**Hand-over after the studio visit: overhead motion control camera rig**

The customer runs a film studio and shoots effects in layers. They need the same camera move repeated pass after pass from above the set, where a floor dolly would be in shot. They want a rig that hangs from the lighting grid and carries a camera along a straight track, with pan and tilt underneath. We expect to sell six a year.

**Performance**
- Camera kit up to 20 kg, fixed by 3/8-16 screws; it draws 24 V, 90 W.
- Travel at least 2 m, at 2 m/s, reached within 1 m from rest.
- Pan without end; tilt 90 degrees each way. Both run at 90 degrees a second, reached in half a second, even with the kit 100 mm out of balance.
- Passes run in the same direction repeat within 1 mm and 0.2 degrees.
- The head can be levelled by at least 2 degrees any way, as the grid is not true.

**Fit**
- Bay length 4.5 m. Height 1.6 m, with the camera at any tilt.
- The grid offers two hanging lines, 2.0 m apart. The studio's own clamps take tube of 48 to 51 mm.
- At most 160 kg with the full payload.
- The control cabinet on the floor gives 48 V and 24 V DC, 1,050 W in all.

**Safety and surroundings**
- Dry indoor studio, with people working underneath.
- Loss of the supply, of the travel drive or of one fixing in the levelling must not let the carriage or camera fall.
- If the controls fail at full speed, the camera must see no more than 4 g at the end of the track.

**Price**
- Aim for a build cost of 15,000 euros, without camera kit and cabinet. At six a year there is no money for tooling.

---

## What the load does at full speed

I allow 54 kg for everything that moves, payload included. Its weight is 530 N. Reaching 2 m/s within 1 m takes 2 m/s², so 108 N plus drag.

The harder case is a runaway into the end of the track. An 80 mm buffer stroke gives 2² / (2 × 0.08) = 25 m/s², or 2.5 g if the force is even; I design for 3 g at its peak. The energy is ½ × 54 × 2² = 108 J, and a drive that still pushes with its 900 N peak adds 900 × 0.08 = 72 J. Two 150 J hydraulic buffers stand at each end, so 300 J against 180 J.

The camera hangs low, so this stop also tips the carriage. Camera, platform and tilt unit, 28 kg, sit 735 mm below the beams: 28 × 29.4 × 0.735 = 605 N m. The weight on the outer wheels resists with only 530 × 0.42 = 223 N m at the worse end, as the head hangs off the middle. The carriage must therefore be held down as well as up.

## A straight path from two hanging lines

| Choice | Taken | Alternative | Why it loses |
|---|---|---|---|
| Support | Four-chord lattice truss | Rails hung directly from the two lines | Rails alone dip about 3 mm over 2 m |
| Truss material | Aluminium | Steel | 16 m of chord gains 36 kg; the rig passes 160 kg |
| Track | Slotted profile, polyurethane wheels | Ground linear guides | They need 4 m of machined bed, against the price aim |
| Haulage | Fixed winch and rope | Motor and rack on the carriage | 5 kg more to move, and a 15 mm motor cable in the festoon |
| Head reduction | Stock worm set, 19:1 | Hollow strain-wave gear | Dearer, twice over |

The truss has 50 × 3 mm chords at 280 mm centres, in two 2 m sections joined by bolted spigots. Its second moment is about 4 × 443 × 140² = 3.5 × 10⁷ mm⁴, so chord bending adds at most about 0.1 mm, in the span or where the track overhangs it.

Nine cross ties carry two 45 mm profiles at 460 mm gauge. The longest gap between ties is 710 mm. The heavier wheel pair, 151 N at rest, bends a rail by 0.11 mm there, taken as a simple span. Slotted shims under the truss's saddles level the ties.

## A carriage that cannot leave its track

Two 1,040 mm side beams run outside the rails. Eight load wheels roll on top and four guide wheels on the outer faces, preloaded 0.5 mm by shims. Two U-shaped cradles, 400 mm apart, pass under the track and carry a deck.

Acetal shoes on four keepers ride in the rails' side slots, 1 mm clear above and below. They stop the tipping found above, pressed onto the slots' lips with about 3 MPa, where acetal yields at some 60 MPa. If the rope breaks, the carriage still hangs on the rails.

It could then roll, though, as the travel brake acts through the rope, and strike someone on a ladder at the camera. A clamp on one side beam therefore closes on the rail by hand. Its tongue rides in the side slot, 0.8 mm clear: a hard stop lifts it by 0.7 mm, and the keepers touch at 1 mm. A hand's 120 N, 55 mm out on the lever, gives 6.6 N m, so the M8 screw presses with about 6.6 / (0.2 × 0.008) = 4,100 N. The screw first lifts that side of the carriage, about 265 N, which the tongue then lacks. With friction of 0.15 at foot and tongue that leaves 0.15 × (4,100 + 3,835) = 1,190 N, against the 1,100 N set in the rope leg that is still whole: too close to rely on untested. A spring keeps the open lever from working down.

## Hauling without carrying the motor

The servo gives 2.4 N m. Through an 8:1 reducer at 90% and a 51 mm rope radius that is 2.4 × 8 × 0.9 / 0.051 = 339 N; I rate it at 330 N. At 2 m/s the drum turns at 374 rpm and the motor at 2,996 of its 3,000, which leaves no reserve.

The 6 mm low-stretch rope is set to 1,100 N, to keep both legs taut at the drive's 900 N peak. At least two turns stay on the drum at each end of travel. Three bars round the drum keep a slack rope in its groove, and a roller switch on the carriage stops the drives.

## One drive, used for pan and for tilt

A kit 100 mm out of balance needs 20 × 9.81 × 0.1 = 19.6 N m. Accelerating it adds about 3 N m. A 0.32 N m servo drives through 5:1 planetary, 2:1 belt and 19:1 worm, 190:1 in all:

- running, at 69% efficiency: 0.32 × 190 × 0.69 = 42 N m
- creeping, at 51%: 31 N m
- speed: 15 rpm × 190 = 2,850 rpm

The two-start worm has a lead angle of 9.5 degrees and can be driven backwards, so each motor has a power-off brake. The worm's blocks slide 0.25 mm either way to set the mesh. The designed 0.06 mm of backlash is 0.09 degrees at the wheel.

Each spindle is hollow and carries two 7007 bearings, with centres 70 mm apart. In the hard stop the pan pair takes 28 × 29.4 × 0.359 = 296 N m, or 4.2 kN at each bearing; half of the 823 N push itself brings the lower one to 4.6 kN. A circlip backs up the lock nut.

Two 20 mm bars hang the tilt unit beside the camera. They widen from 32 to 75 mm toward the top, where a sideways stop bends them most. A fork round both sides would need a second bearing side and block access to the camera. Four studs with spherical washers level the head by 3 degrees.

## Six a year: stock, saw, lathe and mill

| Pieces | Material | Process | What it asks of the shape |
|---|---|---|---|
| Chords, braces, posts, cross members | 6061-T6 tube | Sawn, drilled, welded | Coped brace ends; sleeves where screws cross a tube |
| Rails, side beams | 6063-T6 profile | Sawn | Fixing by slot nuts, no machining along the length |
| Plates, blocks, bars, deck, platform | 6061-T6 | Milled | Flat plates; bearing seat and dowel holes in one set-up |
| Drum, sheave | 6061-T6 | Turned | Groove cut on the lathe |
| Spindles, worm shafts | 42CrMo4 | Turned, seats ground | Plain steps |
| Standoffs, sleeves, worm caps | 303 stainless | Turned | Short, from bar |
| Board box, lid | 5052-H32 | Laser cut; box folded | Relief at each corner |
| Belt guards, lead guide | PA12 | Sintered | No tooling |

Servos, reducers, worm sets, bearings, wheels, buffers, rope fittings and slip ring are bought. Using the same worm unit twice halves the number of different parts in the two drives.

## Getting power and picture to an endless pan

Supply, bus and video cables hang from three festoon trolleys and end in one keyed plug. A 22 mm capsule slip ring sits in the pan spindle's 24 mm bore. Two servo boards ride in a box on the bars, so motor leads stay short and only 24 V, data and video cross the ring.

## Building and servicing it

1. Weld the truss sections, join and hang them.
2. Build rails, ties and winch as a ladder; screw it up and shim it.
3. Roll on the carriage, fit the return sheave and the stops, then reeve and tension the rope.
4. Build and test the head on the bench. Hang it by its studs, fit the stop nuts and safety bond, and level it.
5. Proof-load the rig, then mount, bond and balance the camera.

Before anyone works at the carriage or camera, switch the drives off and close the rail clamp from a ladder beside the track. For service the head comes off whole: one plug, one bond and four studs. The worm meshes are regreased every 100 hours.

## Check against the brief

| Target | Verdict |
|---|---|
| Payload 20 kg | Missed until the truss is rated; then a proof load of twice the moving mass, 108 kg |
| Camera screws; 24 V, 90 W | Screws met: two of 3/8-16. The 90 / 24 = 3.75 A suits the slip ring's 10 A circuits; the voltage drop from cabinet to camera must still be worked out |
| Travel 2 m | Met: 2,390 mm between sensors |
| 2 m/s within 1 m | Speed not shown: it takes 2,996 of the motor's 3,000 rpm, and 3,002 if the rope beds 0.1 mm deeper; to be measured, and the drum enlarged if it falls short. Ramp to be tested, with 220 N left for drag |
| Pan, tilt range | Pan met, endless; tilt met at 90 degrees each way only for a kit short enough to clear the pan unit, and missed for a longer one; the drawn kit reaches 303 mm from the tilt axis, and the pan unit's plate is 322 mm above it |
| 90 degrees a second, out of balance | Met: about 23 N m needed, 31 available at the slowest; 2,850 of the motor's 3,000 rpm |
| Repeat 1 mm, 0.2 degrees | To be tested; rope stretch is the main doubt |
| Levelling 2 degrees | Met: 3 degrees |
| Length 4.5 m, height 1.6 m | Met: 4.0 m, about 1.4 m |
| Grid clamps | Met: 50 mm pipes, 2.0 m apart |
| 160 kg | To be weighed; estimate 136 kg |
| 1,050 W | To be tested: the moves asked for take 108 × 2 + 2 × 36 = 288 W of output, plus drag, losses and 90 W for the camera; all motors at full rating would pass the limit |
| Nothing falls | Keepers, brakes, stop nuts and bonds provided; to be tested |
| 4 g | To be tested; 3 g expected |
| 15,000 euros | Not costed, and to be priced before release; stock profile, bought worm sets and no tooling serve it |

These weak spots remain, and two of them call for a change:

- The shop-welded truss has no load rating until it is proved. It hangs over people, so its joints must be calculated at the lower strength that welding leaves in 6061-T6, hard stop included, and the truss rated before the proof load; thicker tube would add weight.
- The fixed track is heavier than my first allowance.
- The travel brake acts through the rope, so after a break the carriage can roll to its buffers unless the rail clamp is closed. The clamp helps only if the crew closes it, and its hold is still to be tested with a pull of 1,100 N, and the lever lengthened if it slips; during a move the camera's path must be clear in any case, as a whole rope hauls it just as fast.
- Each camera kit needs its own balance stops, and a long one needs a smaller tilt range. How long is the studio's longest kit? If it doesn't clear the pan unit, the hanging bars must grow, by at most about (1.6 − 1.4) / 2 = 0.1 m, as a longer kit also swings lower; the hard-stop loads on keepers, bars and pan bearings must then be worked out again.

The model that follows has neither of these two changes yet. It can't be released without the truss rating; the bars wait for the studio's answer.

design.py (build123d, millimetres) builds the pieces and their assembly, and ends with product, the parts list, where each made piece names the folder of its shop programs. Part 1 of 4:

FILE: design.py
"""Overhead truss camera dolly: rope-hauled carriage with an underslung, worm-driven pan and tilt head."""
from math import acos, asin, atan, atan2, cos, degrees, hypot, pi, radians, sin, sqrt, tan

from build123d import *


# ---------------------------------------------------------------- shop standards
PITCH = {3: 0.5, 4: 0.7, 5: 0.8, 6: 1, 8: 1.25, 10: 1.5}
TAP_DRILL = {3: 2.5, 4: 3.3, 5: 4.2, 6: 5, 8: 6.8, 10: 8.5}
CLEAR = {3: 3.4, 4: 4.5, 5: 5.5, 6: 6.6, 8: 9, 10: 11}
LEAD_IN, PRESS, SLIDE = 0.5, 0.02, 0.03  # the press is that of small bearings, m5 and N7
EDGE_BREAK = 0.3  # on cut edges that a hand meets
THRUST_BREAK = 0.1  # on a low shoulder that a bearing thrusts against
DOWEL_D, DOWEL_L = 5, 12
DOWEL_TIGHT, DOWEL_FREE = DOWEL_D - 0.03, DOWEL_D + 0.05
SHIM_W, SHIM_T = 30, 3  # packs of slotted leaves, made up to 1.5 to 4.5 mm: they level the ties and set the guide wheels

# ---------------------------------------------------------------- truss
SECTION_L, JOINT_X = 2000, -185  # two sections
RAIL_TOP = 883
TRUSS_Z, TRUSS_SIDE = RAIL_TOP + 143, 280
CHORD_D, CHORD_WALL = 50, 3
BRACE_D, BRACE_WALL, BRACE_ANGLE = 20, 2, 50
NODE_PITCH, DIAGONALS, END_BRACE_X = 250, 7, 22
DIAGONAL_L, END_BRACE_L = 320, 238  # before coping
COLLAR_T, PIN_X, PIN_HOLE = 6, 48, 10.5
CHORD_L = SECTION_L - COLLAR_T
SPIGOT = [(43.4, -80, -COLLAR_T / 2), (54, -COLLAR_T / 2, COLLAR_T / 2), (43.4, COLLAR_T / 2, 80)], [(25, -80, 80)]
HANGER_X, HANGER_L, HANGER_RISE = (-1435, 565), 900, 75
HANGER_Y = -260

# ---------------------------------------------------------------- track
GAUGE, PROFILE = 460, 45  # 45-series profile, 10 mm slot
SLOT = [(5, 0), (5, 4), (11, 4), (11, 9), (6, 14)]  # half width, depth
PROFILE_CORE, PROFILE_VOID, PROFILE_WALL, PROFILE_CORNER = 10, 7.5, 2, 3  # 2.1 kg a metre
RAIL_L, RAIL_Z = 2 * SECTION_L, RAIL_TOP - PROFILE / 2
TIE_L, TIE_W, TIE_T = 580, 40, 20
TIE_TOP = RAIL_TOP - PROFILE
TIE_UNDER = TIE_TOP - TIE_T
WINCH_X, SHEAVE_X, END_TIE = JOINT_X - 1900, JOINT_X + 1900, 50
TIE_FIRST, TIE_PITCH = -1505, 710
TIE_X = [WINCH_X - END_TIE, WINCH_X + END_TIE, *(TIE_FIRST + k * TIE_PITCH for k in range(5)), SHEAVE_X - END_TIE, SHEAVE_X + END_TIE]
SADDLE_W, SADDLE_H = 30, 24
SADDLE_AXIS = TRUSS_Z - TRUSS_SIDE / 2 - TIE_TOP - SHIM_T
FESTOON_Y, FESTOON_W, FESTOON_H, FESTOON_WALL, FESTOON_GAP = -90, 30, 22, 2, 12
FESTOON_TIES = TIE_X[:7]
FESTOON_L = FESTOON_TIES[-1] - FESTOON_TIES[0] + TIE_W - 4
FESTOON_X = (FESTOON_TIES[-1] + FESTOON_TIES[0]) / 2
TROLLEY_X, TROLLEY_SHARE, TROLLEY_L, LOOM_DROP = (-1620, -1170, -720), (0.197, 0.451, 0.706), 80, 88
ANCHOR_X = -2080  # the stacked trolleys have 20 mm to spare when the buffers are pushed right in
BUMPER_D, BUMPER_L, BUMPER_DROP, CORD_HOLE = 12, 10, 47, (22, 36)
TOW_ARM, TOW_BUFFER, TOW_CORD_HOLE = (30, 20, 30), (20, 15), (20, -8)
LOOP_DROP, CORD_DROP = 215, 205  # the tow cords come taut before the loom does, and reach the far buffers pushed in
STOP_W, STOP_H, STOP_FOOT_Y = 60, 113, 272
BUFFER_D, BUFFER_PITCH, BUFFER_L, BUFFER_BODY = 25, 1.5, 90, (-147, -10)  # 54 kg at 2 m/s stop in its 80 mm stroke at 3 g
STRAP_REACH, STRAP_W, STRAP_T, STRAP_HOLE, SENSOR_GAP = 135, 24, 8, 10, 3

# ---------------------------------------------------------------- winch and return sheave
ROPE_D, ROPE_Z, ROPE_CIRCLE = 6, RAIL_TOP - 182, 102
DRUM_Z = ROPE_Z + ROPE_CIRCLE / 2
CHEEK_Y, GEAR_CHEEK_Y, CHEEK_T, WINCH_CHEEK_R, SHEAVE_CHEEK_R, CHEEK_EDGE = 50, 76, 16, 69, 48, 45
CHEEK_TOP, CHEEK_HALF = TIE_UNDER - DRUM_Z, END_TIE + TIE_W / 2
DRUM_D, DRUM_FACES, DRUM_LEAD, DRUM_BORE, DRUM_RELIEF = 99, (-40, 66), 6.5, 20, (27, 92)
DRUM_GROOVE = (2, 1.8, 90)  # floor width, depth, included angle
REDUCER_SHOULDER_Y, DRUM_END_ROOM = 80, 1  # its own bearing locates the drum, whose hub floats on the reducer's keyed shaft
DRUM_END = REDUCER_SHOULDER_Y - DRUM_END_ROOM
DRUM = [(35 + PRESS, -56, -42), (44, -42, DRUM_FACES[0]), (DRUM_D, *DRUM_FACES), (35, DRUM_FACES[1], DRUM_END)], [(DRUM_BORE, -56, DRUM_END)]
KEY_W, KEY_RISE = 6, 2.8  # DIN 6885
ANCHOR_R, ANCHOR_DEPTH = 42, 22
ANCHOR_TURNS, ROPE_TURN = (-4.5, 8.5), 3  # along the groove: the rope ends, and where the rope leaves; two turns stay on at each end of travel
ROPE_BAR_D, ROPE_BAR_GAP, ROPE_BAR_L = 12, 0.5, CHEEK_Y + GEAR_CHEEK_Y - CHEEK_T  # three bars keep a slack rope in its groove: it can't pass between them and the crests
ROPE_BAR_PCD = ROPE_CIRCLE + ROPE_D + 2 * ROPE_BAR_GAP + ROPE_BAR_D
REDUCER_PILOT, REDUCER_PCD, REDUCER_L = 60, 70, 95
SERVO_SIDE, SERVO_L, SERVO_PILOT, SERVO_PCD, SERVO_SHAFT = 80, 165, 70, 90, (19, 35)  # 80 mm servo flange
SHEAVE_D, SHEAVE_W, SHEAVE_BOLT = 114, 20, 12
SHEAVE = [(SHEAVE_D, -SHEAVE_W / 2, SHEAVE_W / 2)], [(24, -SHEAVE_W / 2, -8), (28 - PRESS, -8, SHEAVE_W / 2)]
SHEAVE_GROOVE_R = 3.5
SHEAVE_SPACER_L = CHEEK_Y - CHEEK_T / 2 - 8
SHEAVE_SPACER = [(17, 0, 4), (28, 4, SHEAVE_SPACER_L)], [(12.2, 0, SHEAVE_SPACER_L)]
PANEL_W, PANEL_H, PANEL_T, PANEL_HOLE_Z, SOCKET_BACK = 226, 104, 6, (10, 56), 16
SOCKETS = {  # place on the panel, diameter of the coupling, and diameter and pitch of the thread in the panel; no plug fits another's socket
    "Supply": ((-94, -18), 23, 25, 1.5), "Bus": ((-142, -18), 12, 16, 1.5), "Video": ((-182, -18), 10, 12, 1), "Slack rope": ((-220, -18), 8, 10, 1),
    "Encoder": ((-128, 34), 17, 20, 1.5), "Overtravel": ((-172, 34), 12, 16, 1.5), "Motor": ((-232, 34), 40, 32, 1.5)}

# ---------------------------------------------------------------- carriage
WHEEL_D, WHEEL_W, WHEELBASE, WHEEL_PAIR = 70, 45, 870, 90
TYRE_SQUEEZE, GUIDE_PRELOAD = 0.3, 0.5  # by the weight, and by the shims between posts and beams
BEAM_L, BEAM_Y, BEAM_Z = 1040, (GAUGE + PROFILE + WHEEL_D) / 2 - GUIDE_PRELOAD, RAIL_TOP + WHEEL_D / 2 - TYRE_SQUEEZE
STANDOFF_L, WHEEL_SPACER_L = 13, 10
WHEEL_MID = STANDOFF_L + 7 + WHEEL_SPACER_L / 2
STANDOFF = [(22, 0, 8), (12, 8, STANDOFF_L)], [(8.2, 0, STANDOFF_L)]
TUBE, TUBE_WALL, CRADLE_X, CRADLE_Z, POST_H = 40, 4, 200, RAIL_TOP - 140, 190
CROSS_L = 2 * (BEAM_Y + SHIM_T) + PROFILE
SLEEVE_HOLE = 13
TUBE_SLEEVE = [(SLEEVE_HOLE - 0.2, TUBE_WALL - TUBE, 0)], [(8.5, TUBE_WALL - TUBE, 0)]  # takes a screw's load across a tube
KEEPER_L, KEEPER_H, KEEPER_SCREW = 57, 20, (11, 48)
SHOE_L, SHOE_W, SHOE_T = 60, 38, 8  # rides in the rail's slot, 1 mm clear; a 3 g stop presses it onto the lip with 3 MPa
LIMITER_D, LIMITER_HEAD = 9, (15, 1.5)  # headed bushes take the screws' preload off the shoe
KEEPER_Z = RAIL_Z + (SHOE_T + KEEPER_H) / 2
RAIL_CLAMP_L, RAIL_CLAMP_Y, RAIL_CLAMP_Z = 60, (-20, -7, 3, BEAM_Y - GAUGE / 2 - PROFILE), (9, 23, 50)  # ends of arm and tongue, front and back, from the rail's face; arm's underside, arm's top and upper end, from the rail's top
RAIL_CLAMP_PLAY, RAIL_CLAMP_SCREW = 0.8, (18, BEAM_Z - RAIL_TOP)  # a hard stop lifts the tongue by 0.7, and the keepers touch at 1
HAND_LEVER_Y, HAND_LEVER_Z, HAND_LEVER_STEM, HAND_LEVER_FOOT = -10, 54, (45, 50), (13, 6, 4)  # stem: thread, whole length; foot: diameter, height, depth of its socket
DECK_L, DECK_W, DECK_T, DECK_SCREW_X = 2 * CRADLE_X - TUBE, 146, 12, (-140, 0, 140)
BEARER, BEARER_Y = 24, 61
EYE_X, EYE_PLAY, LINK_L, LINK_W, LINK_WIRE = (-130, 155), 8.5, 96, 24, 8
BLOCK_EYE_X, TURNBUCKLE_X = EYE_X[0] - EYE_PLAY - LINK_L - 2, EYE_X[1] + EYE_PLAY + LINK_L + 4
SWITCH_X, SWITCH_ARM_W, SWITCH_ARM_T, SWITCH_ROOT_X = -325, 36, 8, -172
LEVER_X, LEVER_RISE, LEVER_L, ROLLER_D, LEVER_TRIP = -305, 14, 75, 18, 22  # the roller presses on the rope with 1.6 N and trips 20 mm down, at about 40 N of tension
LEVER_ANGLE = degrees(asin((CRADLE_Z + LEVER_RISE - ROPE_Z - (ROPE_D + ROLLER_D) / 2 + 0.3) / LEVER_L))

# ---------------------------------------------------------------- head mount
PAN_X, PAN_POSE, TILT_Z, TILT_POSE = 62, 24, RAIL_TOP - 700, -7
MOUNT_SIDE, MOUNT_T, STUD_XY, HEAD_PLATE_Z, LEVEL_PLATE_Z = 180, 12, 72, RAIL_TOP - 289, RAIL_TOP - 221
RISER_H = CRADLE_Z - LEVEL_PLATE_Z - MOUNT_T
RISER_PCD, RISER_PILOT = 76, 60
RISER = [(RISER_PILOT - 0.1, -4, 0), (90, 0, RISER_H - 8), (120, RISER_H - 8, RISER_H), (RISER_PILOT - 0.1, RISER_H, RISER_H + 4)], [(50, -4, RISER_H + 4)]
STUD_L, STUD_HOLE, STUD_STOP, BALL_WASHER = 120, 12, 107, (10.5, 21, 6.5)  # each corner goes 12 mm down to its stop nut, or 12 up, for 3 degrees any way
SAFETY_EYE_X, SAFETY_EYE_RISE = (-60, PAN_X - 66), 18  # under the deck and on the head plate
RING_D, RING_L, RING_FLANGE, RING_PCD, RING_ROTOR, RING_SOCKET = 22, 58, (38, 3), 32, (14, 12, 1.5), (20, 17)  # capsule slip ring in the pan spindle
HEAD_PLUG_Z, HEAD_PLUG_L, HEAD_PLUG_TURN = 28, 36, -125

# ---------------------------------------------------------------- worm unit, one for pan and one for tilt
BOX_HALF, BOX_FRONT, BOX_BACK, BOX_GAP, PLATE_T, ARM_BACK = 72, -82, 65, 50, 12, 160
GAP = BOX_GAP / 2
MAIN_BEARING, SEAT_DEPTH, SEAT_LIP = (35, 46, 62, 14), 9, 55  # 7007: bore, inner ring, outside, width
WORM_BEARING, WHEEL_BEARING = (12, 17.1, 28, 8), (8, 12.5, 22, 7)  # 7001 on the worms, 6001 in the sheave, and 608
MAIN_SEAT = MAIN_BEARING[2] - 0.04  # P7, for a ring in aluminium
SEAT_Z = GAP + PLATE_T - SEAT_DEPTH
STACK_Z = SEAT_Z + MAIN_BEARING[3]
FLANGE_Z, FLANGE_D, FLANGE_T, FLANGE_PCD, FLANGE_PILOT, SPINDLE_BORE, SPINDLE_END, NUT_PITCH = 52, 76, 8, 60, 40, 24, -57, 1.5
SPINDLE_TOP, NOSE_D, NOSE_Z = FLANGE_Z + 4, 32, -52
CLIP_GROOVE = (30.3, NOSE_Z - 2.1, 1.6)  # DIN 471, which backs up the lock nut: diameter, from, width
SPINDLE = [(NOSE_D, SPINDLE_END, NOSE_Z), (MAIN_BEARING[0], NOSE_Z, STACK_Z), (44, STACK_Z, FLANGE_Z - FLANGE_T), (FLANGE_D, FLANGE_Z - FLANGE_T, FLANGE_Z),
           (FLANGE_PILOT - SLIDE, FLANGE_Z, SPINDLE_TOP)], [(SPINDLE_BORE, SPINDLE_END, SPINDLE_TOP)]
KEY_L, KEY_SINK = 32, 3.5
MODULE, WHEEL_TEETH, WORM_STARTS, PRESSURE, WORM_X, WHEEL_FACE, BACKLASH = 2, 38, 2, 20, 50, 16, 0.06  # a stock worm set for 50 mm centres, lead angle 9.5 degrees
WORM_RATIO, WORM_PITCH, WHEEL_PITCH_R = WHEEL_TEETH / WORM_STARTS, pi * MODULE, MODULE * WHEEL_TEETH / 2
WORM_LEAD, WORM_PITCH_R, WHEEL_RIM_R = WORM_STARTS * WORM_PITCH, WORM_X - WHEEL_PITCH_R, WHEEL_PITCH_R + 1.5 * MODULE
HUB_D, HUB_Z, VANE_T, VANE_R, VANE_HUB, VANE_PCD, SENSOR_R = 50, 17, 2, 46, 62, 53, 41
WORM_WHEEL = [(VANE_HUB, VANE_T - HUB_Z, -WHEEL_FACE / 2), (2 * WHEEL_RIM_R, -WHEEL_FACE / 2, WHEEL_FACE / 2), (HUB_D, WHEEL_FACE / 2, HUB_Z)], [(MAIN_BEARING[0] + SLIDE, VANE_T - HUB_Z, HUB_Z)]
SLEEVE_L, HUB_SCREW_Z = SEAT_Z - HUB_Z - 0.15, 12.5  # the sleeves stay clear of the bearings, so that the lock nut sets the preload
SLEEVE = [(44, 0, SLEEVE_L)], [(35.2, 0, SLEEVE_L)]
WORM_FRONT, WORM_REAR, WORM_HALF, PULLEY_Y, PULLEY_W, PULLEY_HUB, PULLEY_BORE = -58, 45, 16, 65, 12, 7, 10
WORM_END = PULLEY_Y + PULLEY_W + PULLEY_HUB
WORM_D, WORM_BORE, WORM_JOURNAL = 2 * (WORM_PITCH_R + MODULE), 14, WORM_BEARING[0] + 0.01
WORM_HUB, WORM_PIN, WORM_PIN_Y = (19, -28), (4, 20), -22
WORM = [(*WORM_HUB, -WORM_HALF), (WORM_D, -WORM_HALF, WORM_HALF)], [(WORM_BORE, WORM_HUB[1], WORM_HALF)]
WORM_SHAFT = [(WORM_JOURNAL, WORM_FRONT - 8, WORM_FRONT), (WORM_BORE - PRESS, WORM_FRONT, WORM_HALF), (17, WORM_HALF, WORM_REAR), (WORM_JOURNAL, WORM_REAR, WORM_REAR + 9), (PULLEY_BORE - SLIDE, WORM_REAR + 9, WORM_END)], [], [WORM_FRONT]
WORM_GROOVE = (WORM_PITCH / 2 - 2.4 * MODULE * tan(radians(PRESSURE)), 2.2 * MODULE, 2 * PRESSURE)
BLOCK_W, BLOCK_SCREW = 42, 15
FRONT_BLOCK, REAR_BLOCK = (-80, -56), (WORM_REAR, 63)  # from, to
CAP_THREAD, CAP_PITCH, CAP_TAP, CAP_PIN_R, CAP_LOCK_Y = 30, 1, 10, 11, -7.5
CAP_L = WORM_FRONT - WORM_BEARING[3] - FRONT_BLOCK[0]
CAP = [(27, 0, 6), (CAP_THREAD, 6, CAP_L + 3)], [(22, 0, 2)]
TILT_STOPS = [(-21, 51.5), (21, 51.5)]  # the riser meets them 5 degrees past its range
STOP_NECK, STOP_POST_H = 12, 23
STOP_POST = [(18, 0, STOP_NECK), (13, STOP_NECK, STOP_POST_H)], [(8.4, 0, STOP_POST_H)]
PILLAR_AT, PILLAR_PILOT = (-60, 53), 10
PILLAR = [(PILLAR_PILOT - SLIDE, -GAP - 4, -GAP), (18, -GAP, GAP), (PILLAR_PILOT - SLIDE, GAP, GAP + 4)], []
BELT_PITCH, BELT_W, BELT_SPAN, MOTOR_TEETH, PULLEY_TEETH = 3, 9, 66.3, 26, 52  # 3MGT-252
MOTOR_X, MOTOR_PLATE_Y, MOTOR_PLATE, MOTOR_FOOT = WORM_X - BELT_SPAN, WORM_END + 1, (60, 48, 8), 24
MOTOR_SIDE, MOTOR_L, MOTOR_PILOT, MOTOR_PCD, MOTOR_SHAFT = 40, 122, 30, 46, (8, 25)  # 40 mm servo flange
GEARHEAD_L, GEARHEAD_PILOT, GEARHEAD_PCD, GEARHEAD_SHAFT_L, GEARHEAD_RATIO = 60, 26, 34, 26, 5
GEARHEAD_Y = MOTOR_PLATE_Y + MOTOR_PLATE[2]
MOTOR_Y = GEARHEAD_Y + GEARHEAD_L
GUARD_R, GUARD_END, GUARD_DEPTH, GUARD_WALL, GUARD_RIB, GUARD_TAB, GUARD_SCREW_X, GUARD_SCREW_Z = 28.5, -34, 15, 1.6, 4.4, 3, (0, 11), GAP + 7.5
MOTOR_PLUGS = ((-0.15, 0.42), (0.15, 0.68))  # power with brake, and encoder: shares of the width and of the length
GUIDE_D, GUIDE_BORE, GUIDE_W, GUIDE_T, GUIDE_SCREW = 22, 16, 32, 2.5, (10, 49)
GUIDE_Z = SPINDLE_END - 1 - GUIDE_T

# ---------------------------------------------------------------- hanging arm and board box
PAN_Z = HEAD_PLATE_Z - FLANGE_Z
BAR_X, BAR_T, BAR_TOP_W, BAR_FOOT_W, BAR_KNEE, BAR_SCREW_Y = (-62, 27), 20, 75, 32, 152, (100, 124, 148)
BAR_TOP, BAR_FOOT = PAN_Z - GAP - PLATE_T - TILT_Z, ARM_BACK - BAR_TOP_W  # above the tilt axis
CASE_W, CASE_H, CASE_D, CASE_T, CASE_Z, CASE_SCREW_Z = 109, 158, 38, 1.5, TILT_Z + 241, 32
BOARD_W, BOARD_H, BOARD_T, BOARD_HOLE, BOARD_Y, BOARD_LIFT = 98, 62, 1.6, (45, 27), (-20.5, 43.5), 8  # the top of the box stays free for the leads
PLUGS, PLUG_H = {"supply": (17, 25), "motor": (43, 0), "brake": (5, 25), "home": (-6, 25), "encoder": (-19.5, 25), "bus": (-34.5, 25)}, 9
GROMMET_HOLE, FLOOR_GROMMET, WALL_GROMMET = 20, (15, -63.5), (34, 22)  # each wall grommet faces the low end of its board
LEADS = [  # diameter and place of each lead in its grommet
    {"pan supply": (3.5, 2.2, 3.8), "tilt supply": (3.5, -4.4, 0), "camera": (3.5, 2.2, -3.8), "pan bus": (2, -2.2, 3.8), "tilt bus": (2, 4.4, 0), "video": (2.5, -2.2, -3.8)},
    {"motor": (5, -3, 2), "encoder": (4, 3, 2), "home": (3, 0, -4)},
    {"motor": (5, 3, -3), "encoder": (4, -3, -3)},
    {"video": (2.5, -3, 3), "camera": (3.5, 3, 3), "home": (3, 0, -3)}]

# ---------------------------------------------------------------- camera cradle
RISER_FACE = ARM_BACK - GAP - FLANGE_Z
TILT_RISER_W, TILT_RISER_L, HEIGHT_SLOT, CRADLE_SCREW_X = 80, 180, (-168, -112), 18
BOND_HOLE = (24, -62)  # for the camera's safety bond
PLATFORM_L, PLATFORM_Y, PLATFORM_Z, DOVETAIL_Z, DOVETAIL_H, DOVETAIL_ANGLE = 120, (-52, 66), -125, -109, 7, 60
KNEE_W, KNEE_TIP, KNEE_H, KNEE_END_Z, KNEE_TOP_Y = 56, -45, (12, 36), (-9, -27), (-2, 30)
BALANCE_X, BALANCE_W, BALANCE_T, CAMERA_SCREW_X, CAMERA_SCREW_D = (-86, 172), 90, 12, (95, 145), 9.5  # 3/8-16 camera screws
END_STOP_X, SPARE_STOP_X, END_STOP_Y = (-68, 79), (-79, 122, 165), 24  # between the first two this kit clears the pan box at any tilt; the others serve other kits
JAW_Y, JAW_GAP, JAW_SCREW_X, JAW_SCREW_Z = -68, 0.2, 35, 8
LENS_Z, ROD_Z, ROD_Y, ROD_D, ROD_X = 7, -69, 50, 15, (-160, 236)  # 15 mm studio rods at 100 mm centres
FINDER_Y, FINDER_Z = -70, 106

UP, DOWN = (Align.CENTER, Align.CENTER, Align.MIN), (Align.CENTER, Align.CENTER, Align.MAX)
X, Y, Z = Vector(1, 0, 0), Vector(0, 1, 0), Vector(0, 0, 1)
SIDES = (-1, 1)


# ================================================================ features
def at(point, way=Z, across=None):
    """A place whose z axis points along way."""
    return Location(Plane(origin=point, z_dir=way, x_dir=across))


def ring_of(pcd, count, start=0):
    return [(pcd / 2 * cos(radians(start + 360 * k / count)), pcd / 2 * sin(radians(start + 360 * k / count))) for k in range(count)]


def holes(d, depth, points, way=Z):
    """Holes sunk into a face that looks along way."""
    with Locations(*[at(p, way) for p in points]):
        Cylinder(d / 2, depth, align=DOWN, mode=Mode.SUBTRACT)


def drilled(d, depth, points, way=Z):
    """Blind holes that end in the drill's point."""
    holes(d, depth, points, way)
    with Locations(*[at(Vector(p) - way * depth, way) for p in points]):
        Cone(0, d / 2, 0.3 * d, align=DOWN, mode=Mode.SUBTRACT)


def tapped(d, depth, points, way=Z):
    """Blind threads, drilled three pitches deeper."""
    holes(d, depth, points, way)
    holes(TAP_DRILL[d], depth + 3 * PITCH[d], points, way)


def sunk(d, depth, points, way=Z):
    """A 90 degree countersink or lead-in, d across at the face."""
    with Locations(*[at(p, way) for p in points]):
        Cone(d / 2 - depth, d / 2, depth, align=DOWN, mode=Mode.SUBTRACT)


def seat(d, depth, points, way=Z):
    """A fitting bore with its lead-in."""
    holes(d, depth, points, way)
    sunk(d + 2 * LEAD_IN, LEAD_IN, points, way)


def on(z, points):
    return [(x, y, z) for x, y in points]


def slab(x, y, z, mode=Mode.ADD):
    """A box between three pairs of limits."""
    with Locations((sum(x) / 2, sum(y) / 2, sum(z) / 2)):
        Box(abs(x[1] - x[0]), abs(y[1] - y[0]), abs(z[1] - z[0]), mode=mode)


def boss(d, length, points, way=Z):
    with Locations(*[at(p, way) for p in points]):
        Cylinder(d / 2, length, align=UP)


def stepped(steps, side, thrust=()):
    """The (r, z) line of steps (d, from, to), with a chamfer on each proud corner. side: 1 outside, -1 inside. thrust: the z of shoulders that keep their face."""
    line = []
    for k, (d, z0, z1) in enumerate(steps):
        for z, other, way in ((z0, k - 1, 1), (z1, k + 1, -1)):
            rise = side * (d - steps[other][0]) / 2 if 0 <= other < len(steps) else 2
            c = min(THRUST_BREAK if z in thrust else LEAD_IN, rise / 2)
            line += [(d / 2 - side * c, z), (d / 2, z + way * c)][::way] if c > 0 else [(d / 2, z)]
    return line


def turned_lines(outside, inside, thrust=()):
    """Outer and inner lines of a turned piece, both rising in z."""
    outer, inner = stepped(outside, 1, thrust), stepped(inside, -1)
    if not inside:
        return outer, [(0, outer[0][1]), (0, outer[-1][1])]
    if inside[-1][2] < outside[-1][2]:
        return outer, inner[:-2] + [(inside[-1][0] / 2, inside[-1][2]), (0, inside[-1][2]), (0, outside[-1][2])]
    return outer, inner


def outline(points, plane=Plane.XY):
    """A polygon on a plane, facing the way the plane does."""
    area = sum(a[0] * b[1] - a[1] * b[0] for a, b in zip(points, [*points[1:], points[0]]))
    with BuildSketch(plane) as sketch:
        Polygon(*(points if area > 0 else points[::-1]), align=None)
    return sketch.sketch


def turned(steps):
    outer, inner = turned_lines(*steps)
    revolve(outline(outer + inner[::-1], Plane.XZ), Axis.Z)


def spun(points):
    revolve(outline(points, Plane.XZ), Axis.Z)


def helical_groove(d, lead, groove, start, turns):
    """A right-hand groove in a diameter d."""
    floor, depth, angle = groove
    mouth = floor / 2 + (depth + 0.2) * tan(radians(angle / 2))
    section = outline([(d / 2 - depth, -floor / 2), (d / 2 + 0.2, -mouth), (d / 2 + 0.2, mouth), (d / 2 - depth, floor / 2)], Plane.XZ)
    turn = sweep(section, Edge.make_helix(lead, lead, d / 2), is_frenet=True, mode=Mode.PRIVATE)
    for k in range(turns):
        add(Pos(0, 0, start + k * lead) * turn, mode=Mode.SUBTRACT)


def two_lobes(r0, r1, span):
    """Circles at the origin and at span along x, joined by their tangents."""
    a = acos((r0 - r1) / span)
    with BuildSketch() as sketch:
        Circle(r0)
        with Locations((span, 0)):
            Circle(r1)
        Polygon((r0 * cos(a), -r0 * sin(a)), (span + r1 * cos(a), -r1 * sin(a)), (span + r1 * cos(a), r1 * sin(a)), (r0 * cos(a), r0 * sin(a)), align=None)
    return sketch.sketch


def flatted(d, flat, z):
    """The section of a shaft with a flat toward +x."""
    with BuildSketch(Plane.XY.offset(z)) as sketch:
        Circle(d / 2)
        with Locations((d - flat, 0)):
            Rectangle(d, d, mode=Mode.SUBTRACT)
    return sketch.sketch


def slot_profile():
    half, voids = PROFILE / 2, PROFILE - 2 * PROFILE_WALL - PROFILE_VOID
    with BuildSketch(Plane.YZ) as sketch:
        RectangleRounded(PROFILE, PROFILE, PROFILE_CORNER)
        Circle(PROFILE_CORE / 2, mode=Mode.SUBTRACT)
        with PolarLocations(0, 4):
            Polygon(*[(half - depth, w) for w, depth in SLOT], *[(half - depth, -w) for w, depth in SLOT[::-1]], align=None, mode=Mode.SUBTRACT)
        with GridLocations(voids, voids, 2, 2):
            RectangleRounded(PROFILE_VOID, PROFILE_VOID, 1, mode=Mode.SUBTRACT)
    return sketch.sketch


def round_tube(d, wall, length):
    Cylinder(d / 2, length, rotation=(0, 90, 0))
    Cylinder(d / 2 - wall, length, rotation=(0, 90, 0), mode=Mode.SUBTRACT)


def break_ends(part):
    """Breaks the edges of both sawn ends of a length that lies along x."""
    ends = part.faces().filter_by(Plane.YZ).group_by(Axis.X)
    chamfer(ends[0].edges() + ends[-1].edges(), EDGE_BREAK)


def square_tube():
    with BuildSketch(Plane.YZ) as sketch:
        Rectangle(TUBE, TUBE)
        Rectangle(TUBE - 2 * TUBE_WALL, TUBE - 2 * TUBE_WALL, mode=Mode.SUBTRACT)
    return sketch.sketch


# ================================================================ truss and track
def make_chord():
    with BuildPart() as part:
        round_tube(CHORD_D, CHORD_WALL, CHORD_L)
        break_ends(part)
        holes(PIN_HOLE, CHORD_D + 2, [(s * (SECTION_L / 2 - PIN_X), 0, CHORD_D / 2 + 1) for s in SIDES])
    return part.part


def coped_brace(length, angle):
    with BuildPart() as part:
        round_tube(BRACE_D, BRACE_WALL, length)
        with GridLocations(TRUSS_SIDE / sin(radians(angle)), 0, 2, 1):
            Cylinder(CHORD_D / 2, 3 * CHORD_D, rotation=(0, 90 - angle, 90), mode=Mode.SUBTRACT)
        holes(3, BRACE_D / 2, [(0, 0, BRACE_D / 2)])  # vents the tube while its second end is welded
    return part.part


def make_diagonal():
    return coped_brace(DIAGONAL_L, BRACE_ANGLE)


def make_end_brace():
    return coped_brace(END_BRACE_L, 90)


def make_tie_saddle():
    with BuildPart() as part:
        Box(SADDLE_W, SADDLE_W, SADDLE_H, align=UP)
        holes(CHORD_D, SADDLE_W, [(SADDLE_W / 2, 0, SADDLE_AXIS)], X)
        holes(8, SADDLE_H, [(0, 0, 0)], -Z)
    return part.part


def make_truss_spigot():
    with BuildPart() as part:
        turned(SPIGOT)
        holes(PIN_HOLE, CHORD_D, [(CHORD_D / 2, 0, s * PIN_X) for s in SIDES], X)
    return part.part


def make_hanger_pipe():
    with BuildPart() as part:
        round_tube(CHORD_D, CHORD_WALL, HANGER_L)
        break_ends(part)
    return part.part


def make_cross_tie():
    with BuildPart() as part:
        Box(TIE_L, TIE_W, TIE_T, align=DOWN)
        chamfer(part.edges(), EDGE_BREAK)
        holes(CLEAR[8], TIE_T, [(s * x, 0, 0) for s in SIDES for x in (CHEEK_Y, TRUSS_SIDE / 2, GAUGE / 2, STOP_FOOT_Y)] + [(GEAR_CHEEK_Y, 0, 0)])
        holes(6, TIE_T, [(FESTOON_Y, 0, 0)])
    return part.part


def make_rail():
    with BuildPart() as part:
        extrude(slot_profile(), RAIL_L / 2, both=True)
        break_ends(part)
    return part.part


def festoon_section():
    w, t, gap = FESTOON_W / 2, FESTOON_WALL, FESTOON_GAP / 2
    half = [(w, 0), (w, -FESTOON_H), (gap, -FESTOON_H), (gap, t - FESTOON_H), (w - t, t - FESTOON_H), (w - t, -t)]
    return half + [(-y, z) for y, z in half[::-1]]


def make_festoon_track():
    with BuildPart() as part:
        extrude(outline(festoon_section(), Plane.YZ), FESTOON_L / 2, both=True)
        holes(CLEAR[6], FESTOON_WALL, [(x - FESTOON_X, 0, 0) for x in FESTOON_TIES])
    return part.part


def make_stop_block():
    """Stands on a tie against the rail, which is at y = 0."""
    edge = (GAUGE + PROFILE) / 2
    with BuildPart() as part:
        slab((-TIE_W / 2, TIE_W / 2), (0, STOP_W), (0, STOP_H))
        chamfer(part.edges().filter_by(Axis.X).group_by(Axis.Y)[-1], 8)
        holes(BUFFER_D, TIE_W, [(TIE_W / 2, BEAM_Y - edge, BEAM_Z - TIE_TOP)], X)
        holes(CLEAR[8], STOP_W, [(s * 10, STOP_W, PROFILE / 2) for s in SIDES], Y)
        tapped(8, 18, [(0, STOP_FOOT_Y - edge, 0)], -Z)
        tapped(5, 10, [(s * STRAP_HOLE, STRAP_W, STOP_H) for s in SIDES])
    return part.part


def make_sensor_strap():
    with BuildPart() as part:
        with BuildSketch():
            SlotCenterPoint(((STRAP_REACH - STRAP_HOLE) / 2, 0), (STRAP_REACH, 0), STRAP_W)
        extrude(amount=STRAP_T)
        holes(CLEAR[5], STRAP_T, [(s * STRAP_HOLE, 0, STRAP_T) for s in SIDES])
        holes(8, STRAP_T, [(STRAP_REACH, 0, STRAP_T)])  # M8 x 1
    return part.part


# ================================================================ winch and return sheave
def cheek(r):
    """A plate that hangs under two ties; the shaft is at the origin."""
    corner = (CHEEK_HALF, CHEEK_TOP - CHEEK_EDGE)
    a = atan(corner[1] / corner[0]) - acos(r / hypot(*corner))
    half = [(r * cos(a), r * sin(a)), corner, (CHEEK_HALF, CHEEK_TOP)]
    extrude(outline(half + [(-x, y) for x, y in half[::-1]]), CHEEK_T)
    Cylinder(r, CHEEK_T, align=UP, rotation=(0, 0, 90))
    tapped(8, 18, [(s * END_TIE, CHEEK_TOP, CHEEK_T / 2) for s in SIDES], Y)


ROPE_BARS = ring_of(ROPE_BAR_PCD, 3)


def winch_cheek(bore):
    cheek(WINCH_CHEEK_R)
    holes(bore, CHEEK_T, [(0, 0, CHEEK_T)])
    holes(7, CHEEK_T, [(ANCHOR_R, 0, CHEEK_T)])  # for the key of the rope screw
    holes(CLEAR[6], CHEEK_T, on(CHEEK_T, ROPE_BARS))


def make_winch_gear_plate():
    with BuildPart() as part:
        winch_cheek(44)
        seat(REDUCER_PILOT, 4, [(0, 0, 0)], -Z)
        holes(CLEAR[6], CHEEK_T, on(CHEEK_T, ring_of(REDUCER_PCD, 4, 45)))
        holes(11, 6.5, on(CHEEK_T, ring_of(REDUCER_PCD, 4, 45)))
    return part.part


def make_winch_bearing_plate():
    with BuildPart() as part:
        winch_cheek(SEAT_LIP)
        seat(MAIN_SEAT, MAIN_BEARING[3], [(0, 0, 0)], -Z)
        tapped(5, 11.5, [(-CHEEK_HALF, y, CHEEK_T / 2) for y in PANEL_HOLE_Z], -X)
    return part.part


def make_sheave_plate():
    with BuildPart() as part:
        cheek(SHEAVE_CHEEK_R)
        holes(SHEAVE_BOLT + 0.5, CHEEK_T, [(0, 0, CHEEK_T)])
    return part.part


def make_rope_drum():
    with BuildPart() as part:
        turned(DRUM)
        helical_groove(DRUM_D, DRUM_LEAD, DRUM_GROOVE, -8 * DRUM_LEAD, 19)
        seat(*DRUM_RELIEF, [(0, 0, DRUM[0][0][1])], -Z)
        slab((0, DRUM_BORE / 2 + KEY_RISE), (-KEY_W / 2, KEY_W / 2), DRUM[1][0][1:], Mode.SUBTRACT)
        for s, turn, face in zip(SIDES, ANCHOR_TURNS, DRUM_FACES):  # each rope end goes down a hole, where a set screw pinches it
            drilled(ROPE_D + 0.5, ANCHOR_DEPTH, [(-DRUM_D / 2, 0, turn * DRUM_LEAD)], -X)
            tapped(6, 14, [(-ANCHOR_R, 0, face)], s * Z)
    return part.part


def make_rope_keeper_bar():
    with BuildPart() as part:
        boss(ROPE_BAR_D, ROPE_BAR_L, [(0, 0, 0)], X)
        tapped(6, 16, [(0, 0, 0)], -X)
        tapped(6, 16, [(ROPE_BAR_L, 0, 0)], X)
    return part.part


def make_return_sheave():
    centre = (ROPE_CIRCLE - ROPE_D) / 2 + SHEAVE_GROOVE_R
    with BuildPart() as part:
        turned(SHEAVE)
        with BuildSketch(Plane.XZ):
            SlotCenterPoint((SHEAVE_D / 2, 0), (centre, 0), 2 * SHEAVE_GROOVE_R)
        revolve(axis=Axis.Z, mode=Mode.SUBTRACT)
        rim = part.edges().filter_by(GeomType.CIRCLE).group_by(SortBy.RADIUS)[-1]
        chamfer(rim.sort_by(Axis.Z)[1:-1], LEAD_IN)  # the lips of the groove
    return part.part


def make_sheave_spacer():
    with BuildPart() as part:
        turned(SHEAVE_SPACER)
    return part.part


def make_connector_panel():
    """x runs across the track and y up from the drum's axis."""
    with BuildPart() as part:
        with BuildSketch():
            with Locations((CHEEK_T / 2 - CHEEK_Y - PANEL_W / 2, CHEEK_TOP - 2 - PANEL_H / 2)):
                RectangleRounded(PANEL_W, PANEL_H, 4)
        extrude(amount=PANEL_T)
        holes(CLEAR[5], PANEL_T, [(-CHEEK_Y, y, PANEL_T) for y in PANEL_HOLE_Z])
        for place, _, d, _ in SOCKETS.values():
            holes(d, PANEL_T, [(*place, PANEL_T)])
    return part.part


# ================================================================ carriage
def make_side_beam():
    with BuildPart() as part:
        extrude(slot_profile(), BEAM_L / 2, both=True)
        break_ends(part)
    return part.part


def make_post():
    """x runs up from its foot; +z faces the track."""
    with BuildPart() as part:
        extrude(square_tube(), POST_H)
        holes(CLEAR[8], TUBE, [(z - CRADLE_Z, 0, TUBE / 2) for z in (BEAM_Z, KEEPER_Z)])
        holes(SLEEVE_HOLE, TUBE_WALL, [(z - CRADLE_Z, 0, -TUBE / 2) for z in (BEAM_Z, KEEPER_Z)], -Z)
    return part.part


def make_cross_member():
    with BuildPart() as part:
        extrude(square_tube(), CROSS_L / 2, both=True)
        for d, depth in ((CLEAR[8], TUBE), (SLEEVE_HOLE, TUBE_WALL)):
            holes(d, depth, [(s * BEARER_Y, TUBE / 2, DECK_T + (BEARER - TUBE) / 2) for s in SIDES], Y)
    return part.part


def make_tube_sleeve():
    with BuildPart() as part:
        turned(TUBE_SLEEVE)
    return part.part


def make_keeper():
    """z runs from the post toward the rail, and x up."""
    with BuildPart() as part:
        Box(KEEPER_H, TUBE, KEEPER_L, align=UP)
        tapped(8, 18, [(0, 0, 0)], -Z)
        holes(6, KEEPER_H, [(-KEEPER_H / 2, s * KEEPER_SCREW[0], KEEPER_SCREW[1]) for s in SIDES], -X)
    return part.part


def make_keeper_shoe():
    with BuildPart() as part:
        with BuildSketch():
            RectangleRounded(SHOE_L, SHOE_W, 3)
        extrude(amount=SHOE_T)
        holes(LIMITER_D + 0.2, SHOE_T, [(s * KEEPER_SCREW[0], 0, SHOE_T) for s in SIDES])
    return part.part


def make_rail_clamp():
    """Its tongue rides in the rail's slot and its arm over the rail. y is measured from the rail's outer face and z from its top."""
    arm, tongue, front, back = RAIL_CLAMP_Y
    under, over, top = RAIL_CLAMP_Z
    lip = SLOT[0][0] - PROFILE / 2 - RAIL_CLAMP_PLAY
    with BuildPart() as part:
        extrude(outline([(back, lip - SHOE_T), (back, top), (front, top), (front, over), (arm, over), (arm, under), (front, under), (front, lip), (tongue, lip), (tongue, lip - SHOE_T)], Plane.YZ), RAIL_CLAMP_L / 2, both=True)
        break_ends(part)
        holes(8, over - under, [(0, HAND_LEVER_Y, over)])
        holes(CLEAR[8], back - front, [(s * RAIL_CLAMP_SCREW[0], front, RAIL_CLAMP_SCREW[1]) for s in SIDES], -Y)
    return part.part


TOW_BUFFER_AT = (TOW_ARM[0], 0, TIE_UNDER - BUMPER_DROP - CRADLE_Z - TUBE / 2)


def make_tow_arm():
    """Its buffer pushes the festoon's trolleys home, and its cord draws them out."""
    length, width, height = TOW_ARM
    with BuildPart() as part:
        slab((0, length), (-width / 2, width / 2), (-height / 2, height / 2))
        tapped(6, 12, [TOW_BUFFER_AT], X)
        holes(5, width, [(TOW_CORD_HOLE[0], width / 2, TOW_CORD_HOLE[1])], Y)
    return part.part


def make_wheel_standoff():
    with BuildPart() as part:
        turned(STANDOFF)
    return part.part


def make_bearer():
    with BuildPart() as part:
        Box(DECK_L, BEARER, BEARER, align=UP)
        tapped(6, 15, [(x, 0, 0) for x in DECK_SCREW_X], -Z)
        for s in SIDES:
            tapped(8, 23, [(s * DECK_L / 2, 0, BEARER / 2)], s * X)
    return part.part


DECK_SCREWS = [(x, s * BEARER_Y) for s in SIDES for x in DECK_SCREW_X]
STUDS = [(a * STUD_XY, b * STUD_XY) for a in SIDES for b in SIDES]
RISER_SCREWS = ring_of(RISER_PCD, 6)
FLANGE_SCREWS, FLANGE_DOWEL = ring_of(FLANGE_PCD, 6), (0, FLANGE_PCD / 2)


def make_deck():
    with BuildPart() as part:
        Box(DECK_L, DECK_W, DECK_T, align=UP)
        seat(RISER_PILOT, DECK_T, [(PAN_X, 0, 0)], -Z)
        holes(CLEAR[6], DECK_T, [(PAN_X + x, y, 0) for x, y in RISER_SCREWS], -Z)
        holes(8, DECK_T, [(SAFETY_EYE_X[0], 0, 0)], -Z)
        holes(10.5, DECK_T, [(x, 0, 0) for x in EYE_X], -Z)
        holes(5, DECK_T, [(SWITCH_ROOT_X, s * STRAP_HOLE, 0) for s in SIDES], -Z)
        holes(CLEAR[6], DECK_T, on(0, DECK_SCREWS), -Z)
        sunk(13.44, 3.5, on(0, DECK_SCREWS), -Z)
    return part.part


def make_mount_riser():
    with BuildPart() as part:
        turned(RISER)
        tapped(6, 15, on(0, RISER_SCREWS), -Z)
        tapped(6, 15, on(RISER_H, RISER_SCREWS))
    return part.part


def make_levelling_plate():
    with BuildPart() as part:
        with BuildSketch():
            RectangleRounded(MOUNT_SIDE, MOUNT_SIDE, 16)
        extrude(amount=MOUNT_T)
        seat(RISER_PILOT, MOUNT_T, [(0, 0, MOUNT_T)])
        holes(CLEAR[6], MOUNT_T, on(MOUNT_T, RISER_SCREWS))
        holes(STUD_HOLE, MOUNT_T, on(MOUNT_T, STUDS))
    return part.part


def flange_holes(thickness):
    """What a spindle's flange needs in the plate whose underside it meets."""
    seat(FLANGE_PILOT, thickness, [(0, 0, 0)], -Z)
    sunk(FLANGE_PILOT + 2 * LEAD_IN, LEAD_IN, [(0, 0, thickness)])
    holes(CLEAR[6], thickness, on(0, FLANGE_SCREWS), -Z)
    holes(DOWEL_D + 0.2, thickness, on(0, [FLANGE_DOWEL]), -Z)


def make_head_plate():
    with BuildPart() as part:
        with BuildSketch():
            RectangleRounded(MOUNT_SIDE, MOUNT_SIDE, 6)
        extrude(amount=MOUNT_T)
        flange_holes(MOUNT_T)
        holes(CLEAR[10], MOUNT_T, on(MOUNT_T, STUDS))
        holes(8, MOUNT_T, [(SAFETY_EYE_X[1] - PAN_X, 0, MOUNT_T)])
    return part.part


SWITCH_SCREWS = [(SWITCH_X + CRADLE_X - 5 + s * 18, 0) for s in SIDES]
ARM_SCREWS = SWITCH_SCREWS + [(SWITCH_ROOT_X + CRADLE_X, s * STRAP_HOLE) for s in SIDES]


def make_switch_arm():
    reach, heel = -CRADLE_X - SWITCH_X + 35, SWITCH_ROOT_X + CRADLE_X + 16
    with BuildPart() as part:
        with BuildSketch():
            with Locations(((heel - reach) / 2, 0)):
                RectangleRounded(reach + heel, SWITCH_ARM_W, 4)
        extrude(amount=SWITCH_ARM_T)
        holes(CLEAR[5], SWITCH_ARM_T, on(0, ARM_SCREWS), -Z)
    return part.part


# ================================================================ worm unit
FRONT_MID, REAR_MID = sum(FRONT_BLOCK) / 2, sum(REAR_BLOCK) / 2
BLOCKS = [(WORM_X, FRONT_MID), (WORM_X, REAR_MID), (-WORM_X, FRONT_MID)]
BLOCK_SCREWS = [(x + s * BLOCK_SCREW, y) for x, y in BLOCKS for s in SIDES] + [PILLAR_AT]
BAR_SCREWS = [(x, y) for y in BAR_SCREW_Y for x in BAR_X]
MOTOR_FEET = [(MOTOR_X + s * MOTOR_FOOT, MOTOR_PLATE_Y + MOTOR_PLATE[2] / 2) for s in SIDES]
VANE_SCREWS, RING_SCREWS = ring_of(VANE_PCD, 3, 60), ring_of(RING_PCD, 3)
GUIDE_SCREWS = [(s * GUIDE_SCREW[0], GUIDE_SCREW[1]) for s in SIDES]


def make_spindle():
    root, start, width = CLIP_GROOVE
    with BuildPart() as part:
        turned(SPINDLE)
        with BuildSketch(Plane.XY.offset(start)):
            Circle(NOSE_D)
            Circle(root / 2, mode=Mode.SUBTRACT)
        extrude(amount=width, mode=Mode.SUBTRACT)
        tapped(3, 6, on(SPINDLE_TOP, RING_SCREWS))
        holes(6, FLANGE_T, on(FLANGE_Z, FLANGE_SCREWS))
        holes(DOWEL_TIGHT, FLANGE_T, on(FLANGE_Z, [FLANGE_DOWEL]))
        with BuildSketch(Plane.YZ.offset(MAIN_BEARING[0] / 2 - KEY_SINK)):
            SlotCenterToCenter(KEY_L, KEY_W, rotation=90)
        extrude(amount=KEY_W, mode=Mode.SUBTRACT)
    return part.part


def make_spindle_sleeve():
    with BuildPart() as part:
        turned(SLEEVE)
    return part.part


def make_home_vane():
    """Screwed to the worm wheel. Half a turn of it covers the home sensor, so that the axis knows which way home lies."""
    with BuildPart() as part:
        with BuildSketch():
            Circle(VANE_R)
            Rectangle(VANE_R, 2 * VANE_R, align=(Align.MAX, Align.CENTER), mode=Mode.SUBTRACT)
            Circle(VANE_HUB / 2)
            Circle(MAIN_BEARING[0] / 2 + 0.2, mode=Mode.SUBTRACT)
            Rectangle(MAIN_BEARING[0] / 2 + KEY_RISE, KEY_W + 0.2, align=(Align.MIN, Align.CENTER), mode=Mode.SUBTRACT)
        extrude(amount=VANE_T)
        holes(CLEAR[3], VANE_T, on(VANE_T, VANE_SCREWS))
    return part.part


def make_worm_shaft():
    with BuildPart() as part:
        turned(WORM_SHAFT)
        holes(WORM_PIN[0] - PRESS, WORM_BORE, [(WORM_BORE / 2, 0, WORM_PIN_Y)], X)
        slab((PULLEY_BORE / 2 - 0.5, PULLEY_BORE), (-PULLEY_BORE, PULLEY_BORE), (WORM_END - PULLEY_W, WORM_END), Mode.SUBTRACT)
    return part.part


def unit_block(depth):
    """A block between the two plates, with a dowel and two screws at each."""
    Box(BLOCK_W, depth, BOX_GAP)
    for s in SIDES:
        tapped(5, 9.5, [(a * BLOCK_SCREW, 0, s * GAP) for a in SIDES], s * Z)
        holes(DOWEL_TIGHT, DOWEL_L / 2 + 1, [(0, 0, s * GAP)], s * Z)


def make_front_block():
    depth = FRONT_BLOCK[1] - FRONT_BLOCK[0]
    with BuildPart() as part:
        unit_block(depth)
        seat(WORM_BEARING[2], depth, [(0, depth / 2, 0)], Y)
        holes(CAP_THREAD - CAP_PITCH, CAP_TAP + 3, [(0, -depth / 2, 0)], -Y)
        holes(CAP_THREAD, CAP_TAP, [(0, -depth / 2, 0)], -Y)
        holes(4, 8, [(BLOCK_W / 2, CAP_LOCK_Y, 0)], X)
    return part.part


def make_rear_block():
    depth = REAR_BLOCK[1] - REAR_BLOCK[0]
    with BuildPart() as part:
        unit_block(depth)
        seat(WORM_BEARING[2] - PRESS, WORM_BEARING[3], [(0, -depth / 2, 0)], -Y)
        holes(22, depth, [(0, -depth / 2, 0)], -Y)
    return part.part


def make_spacer_block():
    depth = FRONT_BLOCK[1] - FRONT_BLOCK[0]
    with BuildPart() as part:
        unit_block(depth)
        holes(22, 3, [(0, -depth / 2, 0)], -Y)
        holes(10, depth, [(0, -depth / 2, 0)], -Y)
    return part.part


def make_worm_cap():
    """Screwed in with a pin spanner until the worm has no end play, then locked by a set screw."""
    with BuildPart() as part:
        turned(CAP)
        drilled(4, 5, on(CAP[0][-1][2], ring_of(2 * CAP_PIN_R, 2)))
    return part.part


def make_pillar():
    with BuildPart() as part:
        turned(PILLAR)
        for s in SIDES:
            tapped(5, 14, [(0, 0, s * PILLAR[0][-1][2])], s * Z)
    return part.part


def plate_holes(way):
    """What both plates of a unit have. The inner face is z = 0 and the outer one looks along way."""
    outer = way.Z * PLATE_T
    seat(MAIN_SEAT, SEAT_DEPTH, [(0, 0, outer)], way)
    holes(SEAT_LIP, PLATE_T, [(0, 0, outer)], way)
    holes(CLEAR[5], PLATE_T, on(outer, BLOCK_SCREWS), way)
    holes(DOWEL_FREE, PLATE_T, on(outer, BLOCKS[2:]), way)
    with BuildSketch() as ways, Locations(*BLOCKS[:2]):  # the worm's blocks slide 0.25 each way to set the mesh; their dowels take its thrust
        SlotCenterToCenter(1, DOWEL_FREE)
    extrude(ways.sketch, outer, mode=Mode.SUBTRACT)
    seat(PILLAR_PILOT, 5, on(0, [PILLAR_AT]), -way)


def make_cover_plate():
    with BuildPart() as part:
        slab((-BOX_HALF, BOX_HALF), (BOX_FRONT, BOX_BACK), (0, PLATE_T))
        fillet(part.edges().filter_by(Axis.Z), 2)
        plate_holes(Z)
        holes(8, PLATE_T, on(PLATE_T, TILT_STOPS))
        tapped(4, 8.5, [(x, BOX_BACK, GUARD_SCREW_Z - GAP) for x in GUARD_SCREW_X], Y)
    return part.part


def make_arm_plate():
    edge = BAR_X[1] + BAR_T / 2
    with BuildPart() as part:
        with BuildSketch() as plan:
            Polygon((-BOX_HALF, BOX_FRONT), (BOX_HALF, BOX_FRONT), (BOX_HALF, BOX_BACK), (edge, BOX_BACK), (edge, ARM_BACK), (-BOX_HALF, ARM_BACK), align=None)
            inside, *corners = plan.vertices().sort_by_distance((edge, BOX_BACK))
            fillet(corners, 2)
            fillet(plan.vertices().sort_by_distance(inside)[0], 7)
        extrude(amount=-PLATE_T)
        plate_holes(-Z)
        holes(CLEAR[6], PLATE_T, on(0, BAR_SCREWS))
        holes(8, PLATE_T, [(0, -SENSOR_R, 0)])  # M8 x 1
        holes(4, PLATE_T, on(0, GUIDE_SCREWS))
        with BuildSketch(), Locations(*MOTOR_FEET):  # the motor slides to tension its belt
            SlotCenterToCenter(4, CLEAR[4])
        extrude(amount=-PLATE_T, mode=Mode.SUBTRACT)
    return part.part


def make_tilt_stop_post():
    with BuildPart() as part:
        turned(STOP_POST)
    return part.part

def guard_outline(r):
    """Round about the worm's axis, and square at the motor's end."""
    with BuildSketch(Plane.XZ.offset(-BOX_BACK)) as sketch, Locations((WORM_X, 0)):
        Circle(r)
        Rectangle(WORM_X - GUARD_END, 2 * r, align=(Align.MAX, Align.CENTER))
    return sketch.sketch


def make_belt_guard():
    """A hood that slides on from the worm's side, so that it comes off under the head plate; the pulleys' hubs pass along its slot."""
    with BuildPart() as part:
        extrude(guard_outline(GAP - 0.5) - guard_outline(16.5), GUARD_DEPTH + GUARD_RIB, dir=Y)
        extrude(guard_outline(GUARD_R), GUARD_DEPTH, dir=Y)
        slab((GUARD_SCREW_X[0] - 8, GUARD_SCREW_X[1] + 8), (BOX_BACK, BOX_BACK + GUARD_TAB), (0, GAP + PLATE_T))
        extrude(guard_outline(GUARD_R - GUARD_WALL), GUARD_DEPTH - GUARD_WALL, dir=Y, mode=Mode.SUBTRACT)
        extrude(guard_outline(12), GUARD_DEPTH, dir=Y, mode=Mode.SUBTRACT)
        slab((GUARD_END, WORM_X - 5), (BOX_BACK, BOX_BACK + GUARD_DEPTH), (-GUARD_R, 0.5 - GAP), Mode.SUBTRACT)  # the arm plate closes this side
        holes(CLEAR[4], GUARD_TAB, [(x, BOX_BACK, GUARD_SCREW_Z) for x in GUARD_SCREW_X], -Y)
    return part.part


RING_END = SPINDLE_TOP - RING_L - RING_ROTOR[1]


def make_lead_guide():
    """Turns with the arm: it drives the slip ring's rotor by its flat, and keeps the leads off the standing spindle."""
    d, top, under = RING_ROTOR[0] + 0.5, RING_END + 10, -GAP - PLATE_T
    with BuildPart() as part:
        boss(GUIDE_D, top - GUIDE_Z, [(0, 0, GUIDE_Z)])
        boss(GUIDE_W, GUIDE_T, [(0, 0, GUIDE_Z)])
        slab((-GUIDE_W / 2, GUIDE_W / 2), (0, GUIDE_SCREW[1]), (GUIDE_Z, GUIDE_Z + GUIDE_T))
        slab((-GUIDE_W / 2, GUIDE_W / 2), (GUIDE_SCREW[1] - 15, GUIDE_SCREW[1] + 7), (GUIDE_Z, under))
        holes(GUIDE_BORE, RING_END - 3 - GUIDE_Z, [(0, 0, GUIDE_Z)], -Z)
        holes(RING_ROTOR[0] - 1, 3, [(0, 0, RING_END)])
        sunk(GUIDE_BORE + 8, 4, [(0, 0, GUIDE_Z)], -Z)
        extrude(flatted(d, RING_ROTOR[2], top), RING_END - top, mode=Mode.SUBTRACT)
        holes(CLEAR[4], under - GUIDE_Z, on(under, GUIDE_SCREWS))
        holes(8.5, under - PLATE_T - GUIDE_Z, on(GUIDE_Z, GUIDE_SCREWS), -Z)
    return part.part


def make_motor_plate():
    w, h, t = MOTOR_PLATE
    with BuildPart() as part:
        slab((-w / 2, w / 2), (0, t), (-GAP, h - GAP))
        chamfer(part.edges().filter_by(Axis.Y).group_by(Axis.Z)[-1], 6)
        seat(GEARHEAD_PILOT, t, [(0, t, 0)], Y)
        holes(CLEAR[4], t, [(x, t, z) for x, z in ring_of(GEARHEAD_PCD, 4, 45)], Y)
        tapped(4, 10, [(s * MOTOR_FOOT, t / 2, -GAP) for s in SIDES], -Z)
    return part.part


# ================================================================ hanging arm, board box, camera cradle
def make_hanging_bar():
    """y is measured from the pan axis and z from the tilt axis."""
    top, foot = ARM_BACK - BAR_TOP_W, ARM_BACK - BAR_FOOT_W
    with BuildPart() as part:
        extrude(outline([(ARM_BACK, BAR_FOOT), (ARM_BACK, BAR_TOP), (top, BAR_TOP), (foot, BAR_KNEE), (foot, BAR_FOOT)], Plane.YZ), BAR_T / 2, both=True)
        fillet(part.edges().filter_by(Axis.X).sort_by_distance((0, foot, BAR_KNEE))[0], 20)
        tapped(6, 15, [(0, y, BAR_TOP) for y in BAR_SCREW_Y])
        holes(CLEAR[6], BAR_FOOT_W, [(0, ARM_BACK, BAR_SCREW_Y[0])], Y)
        tapped(6, 15, [(0, ARM_BACK, z) for z in BAR_SCREW_Y[1:]], Y)
        tapped(4, 10, [(0, ARM_BACK, CASE_Z - TILT_Z + s * CASE_SCREW_Z) for s in SIDES], Y)
    return part.part


CASE_SCREWS = [(a * (BAR_X[1] - BAR_X[0]) / 2, b * CASE_SCREW_Z) for a in SIDES for b in SIDES]
LID_POSTS = [(a * BOARD_HOLE[0], y + b * BOARD_HOLE[1]) for b, y in zip(SIDES, BOARD_Y) for a in SIDES]
BOARD_POSTS = [(a * BOARD_HOLE[0], y - b * BOARD_HOLE[1]) for b, y in zip(SIDES, BOARD_Y) for a in SIDES]
FLOOR_GROMMETS = [(s * FLOOR_GROMMET[0], FLOOR_GROMMET[1]) for s in SIDES]
LID_POST_L, CORNER_RELIEF = 30, 1.5
LID_Z = BOARD_LIFT + BOARD_T + LID_POST_L
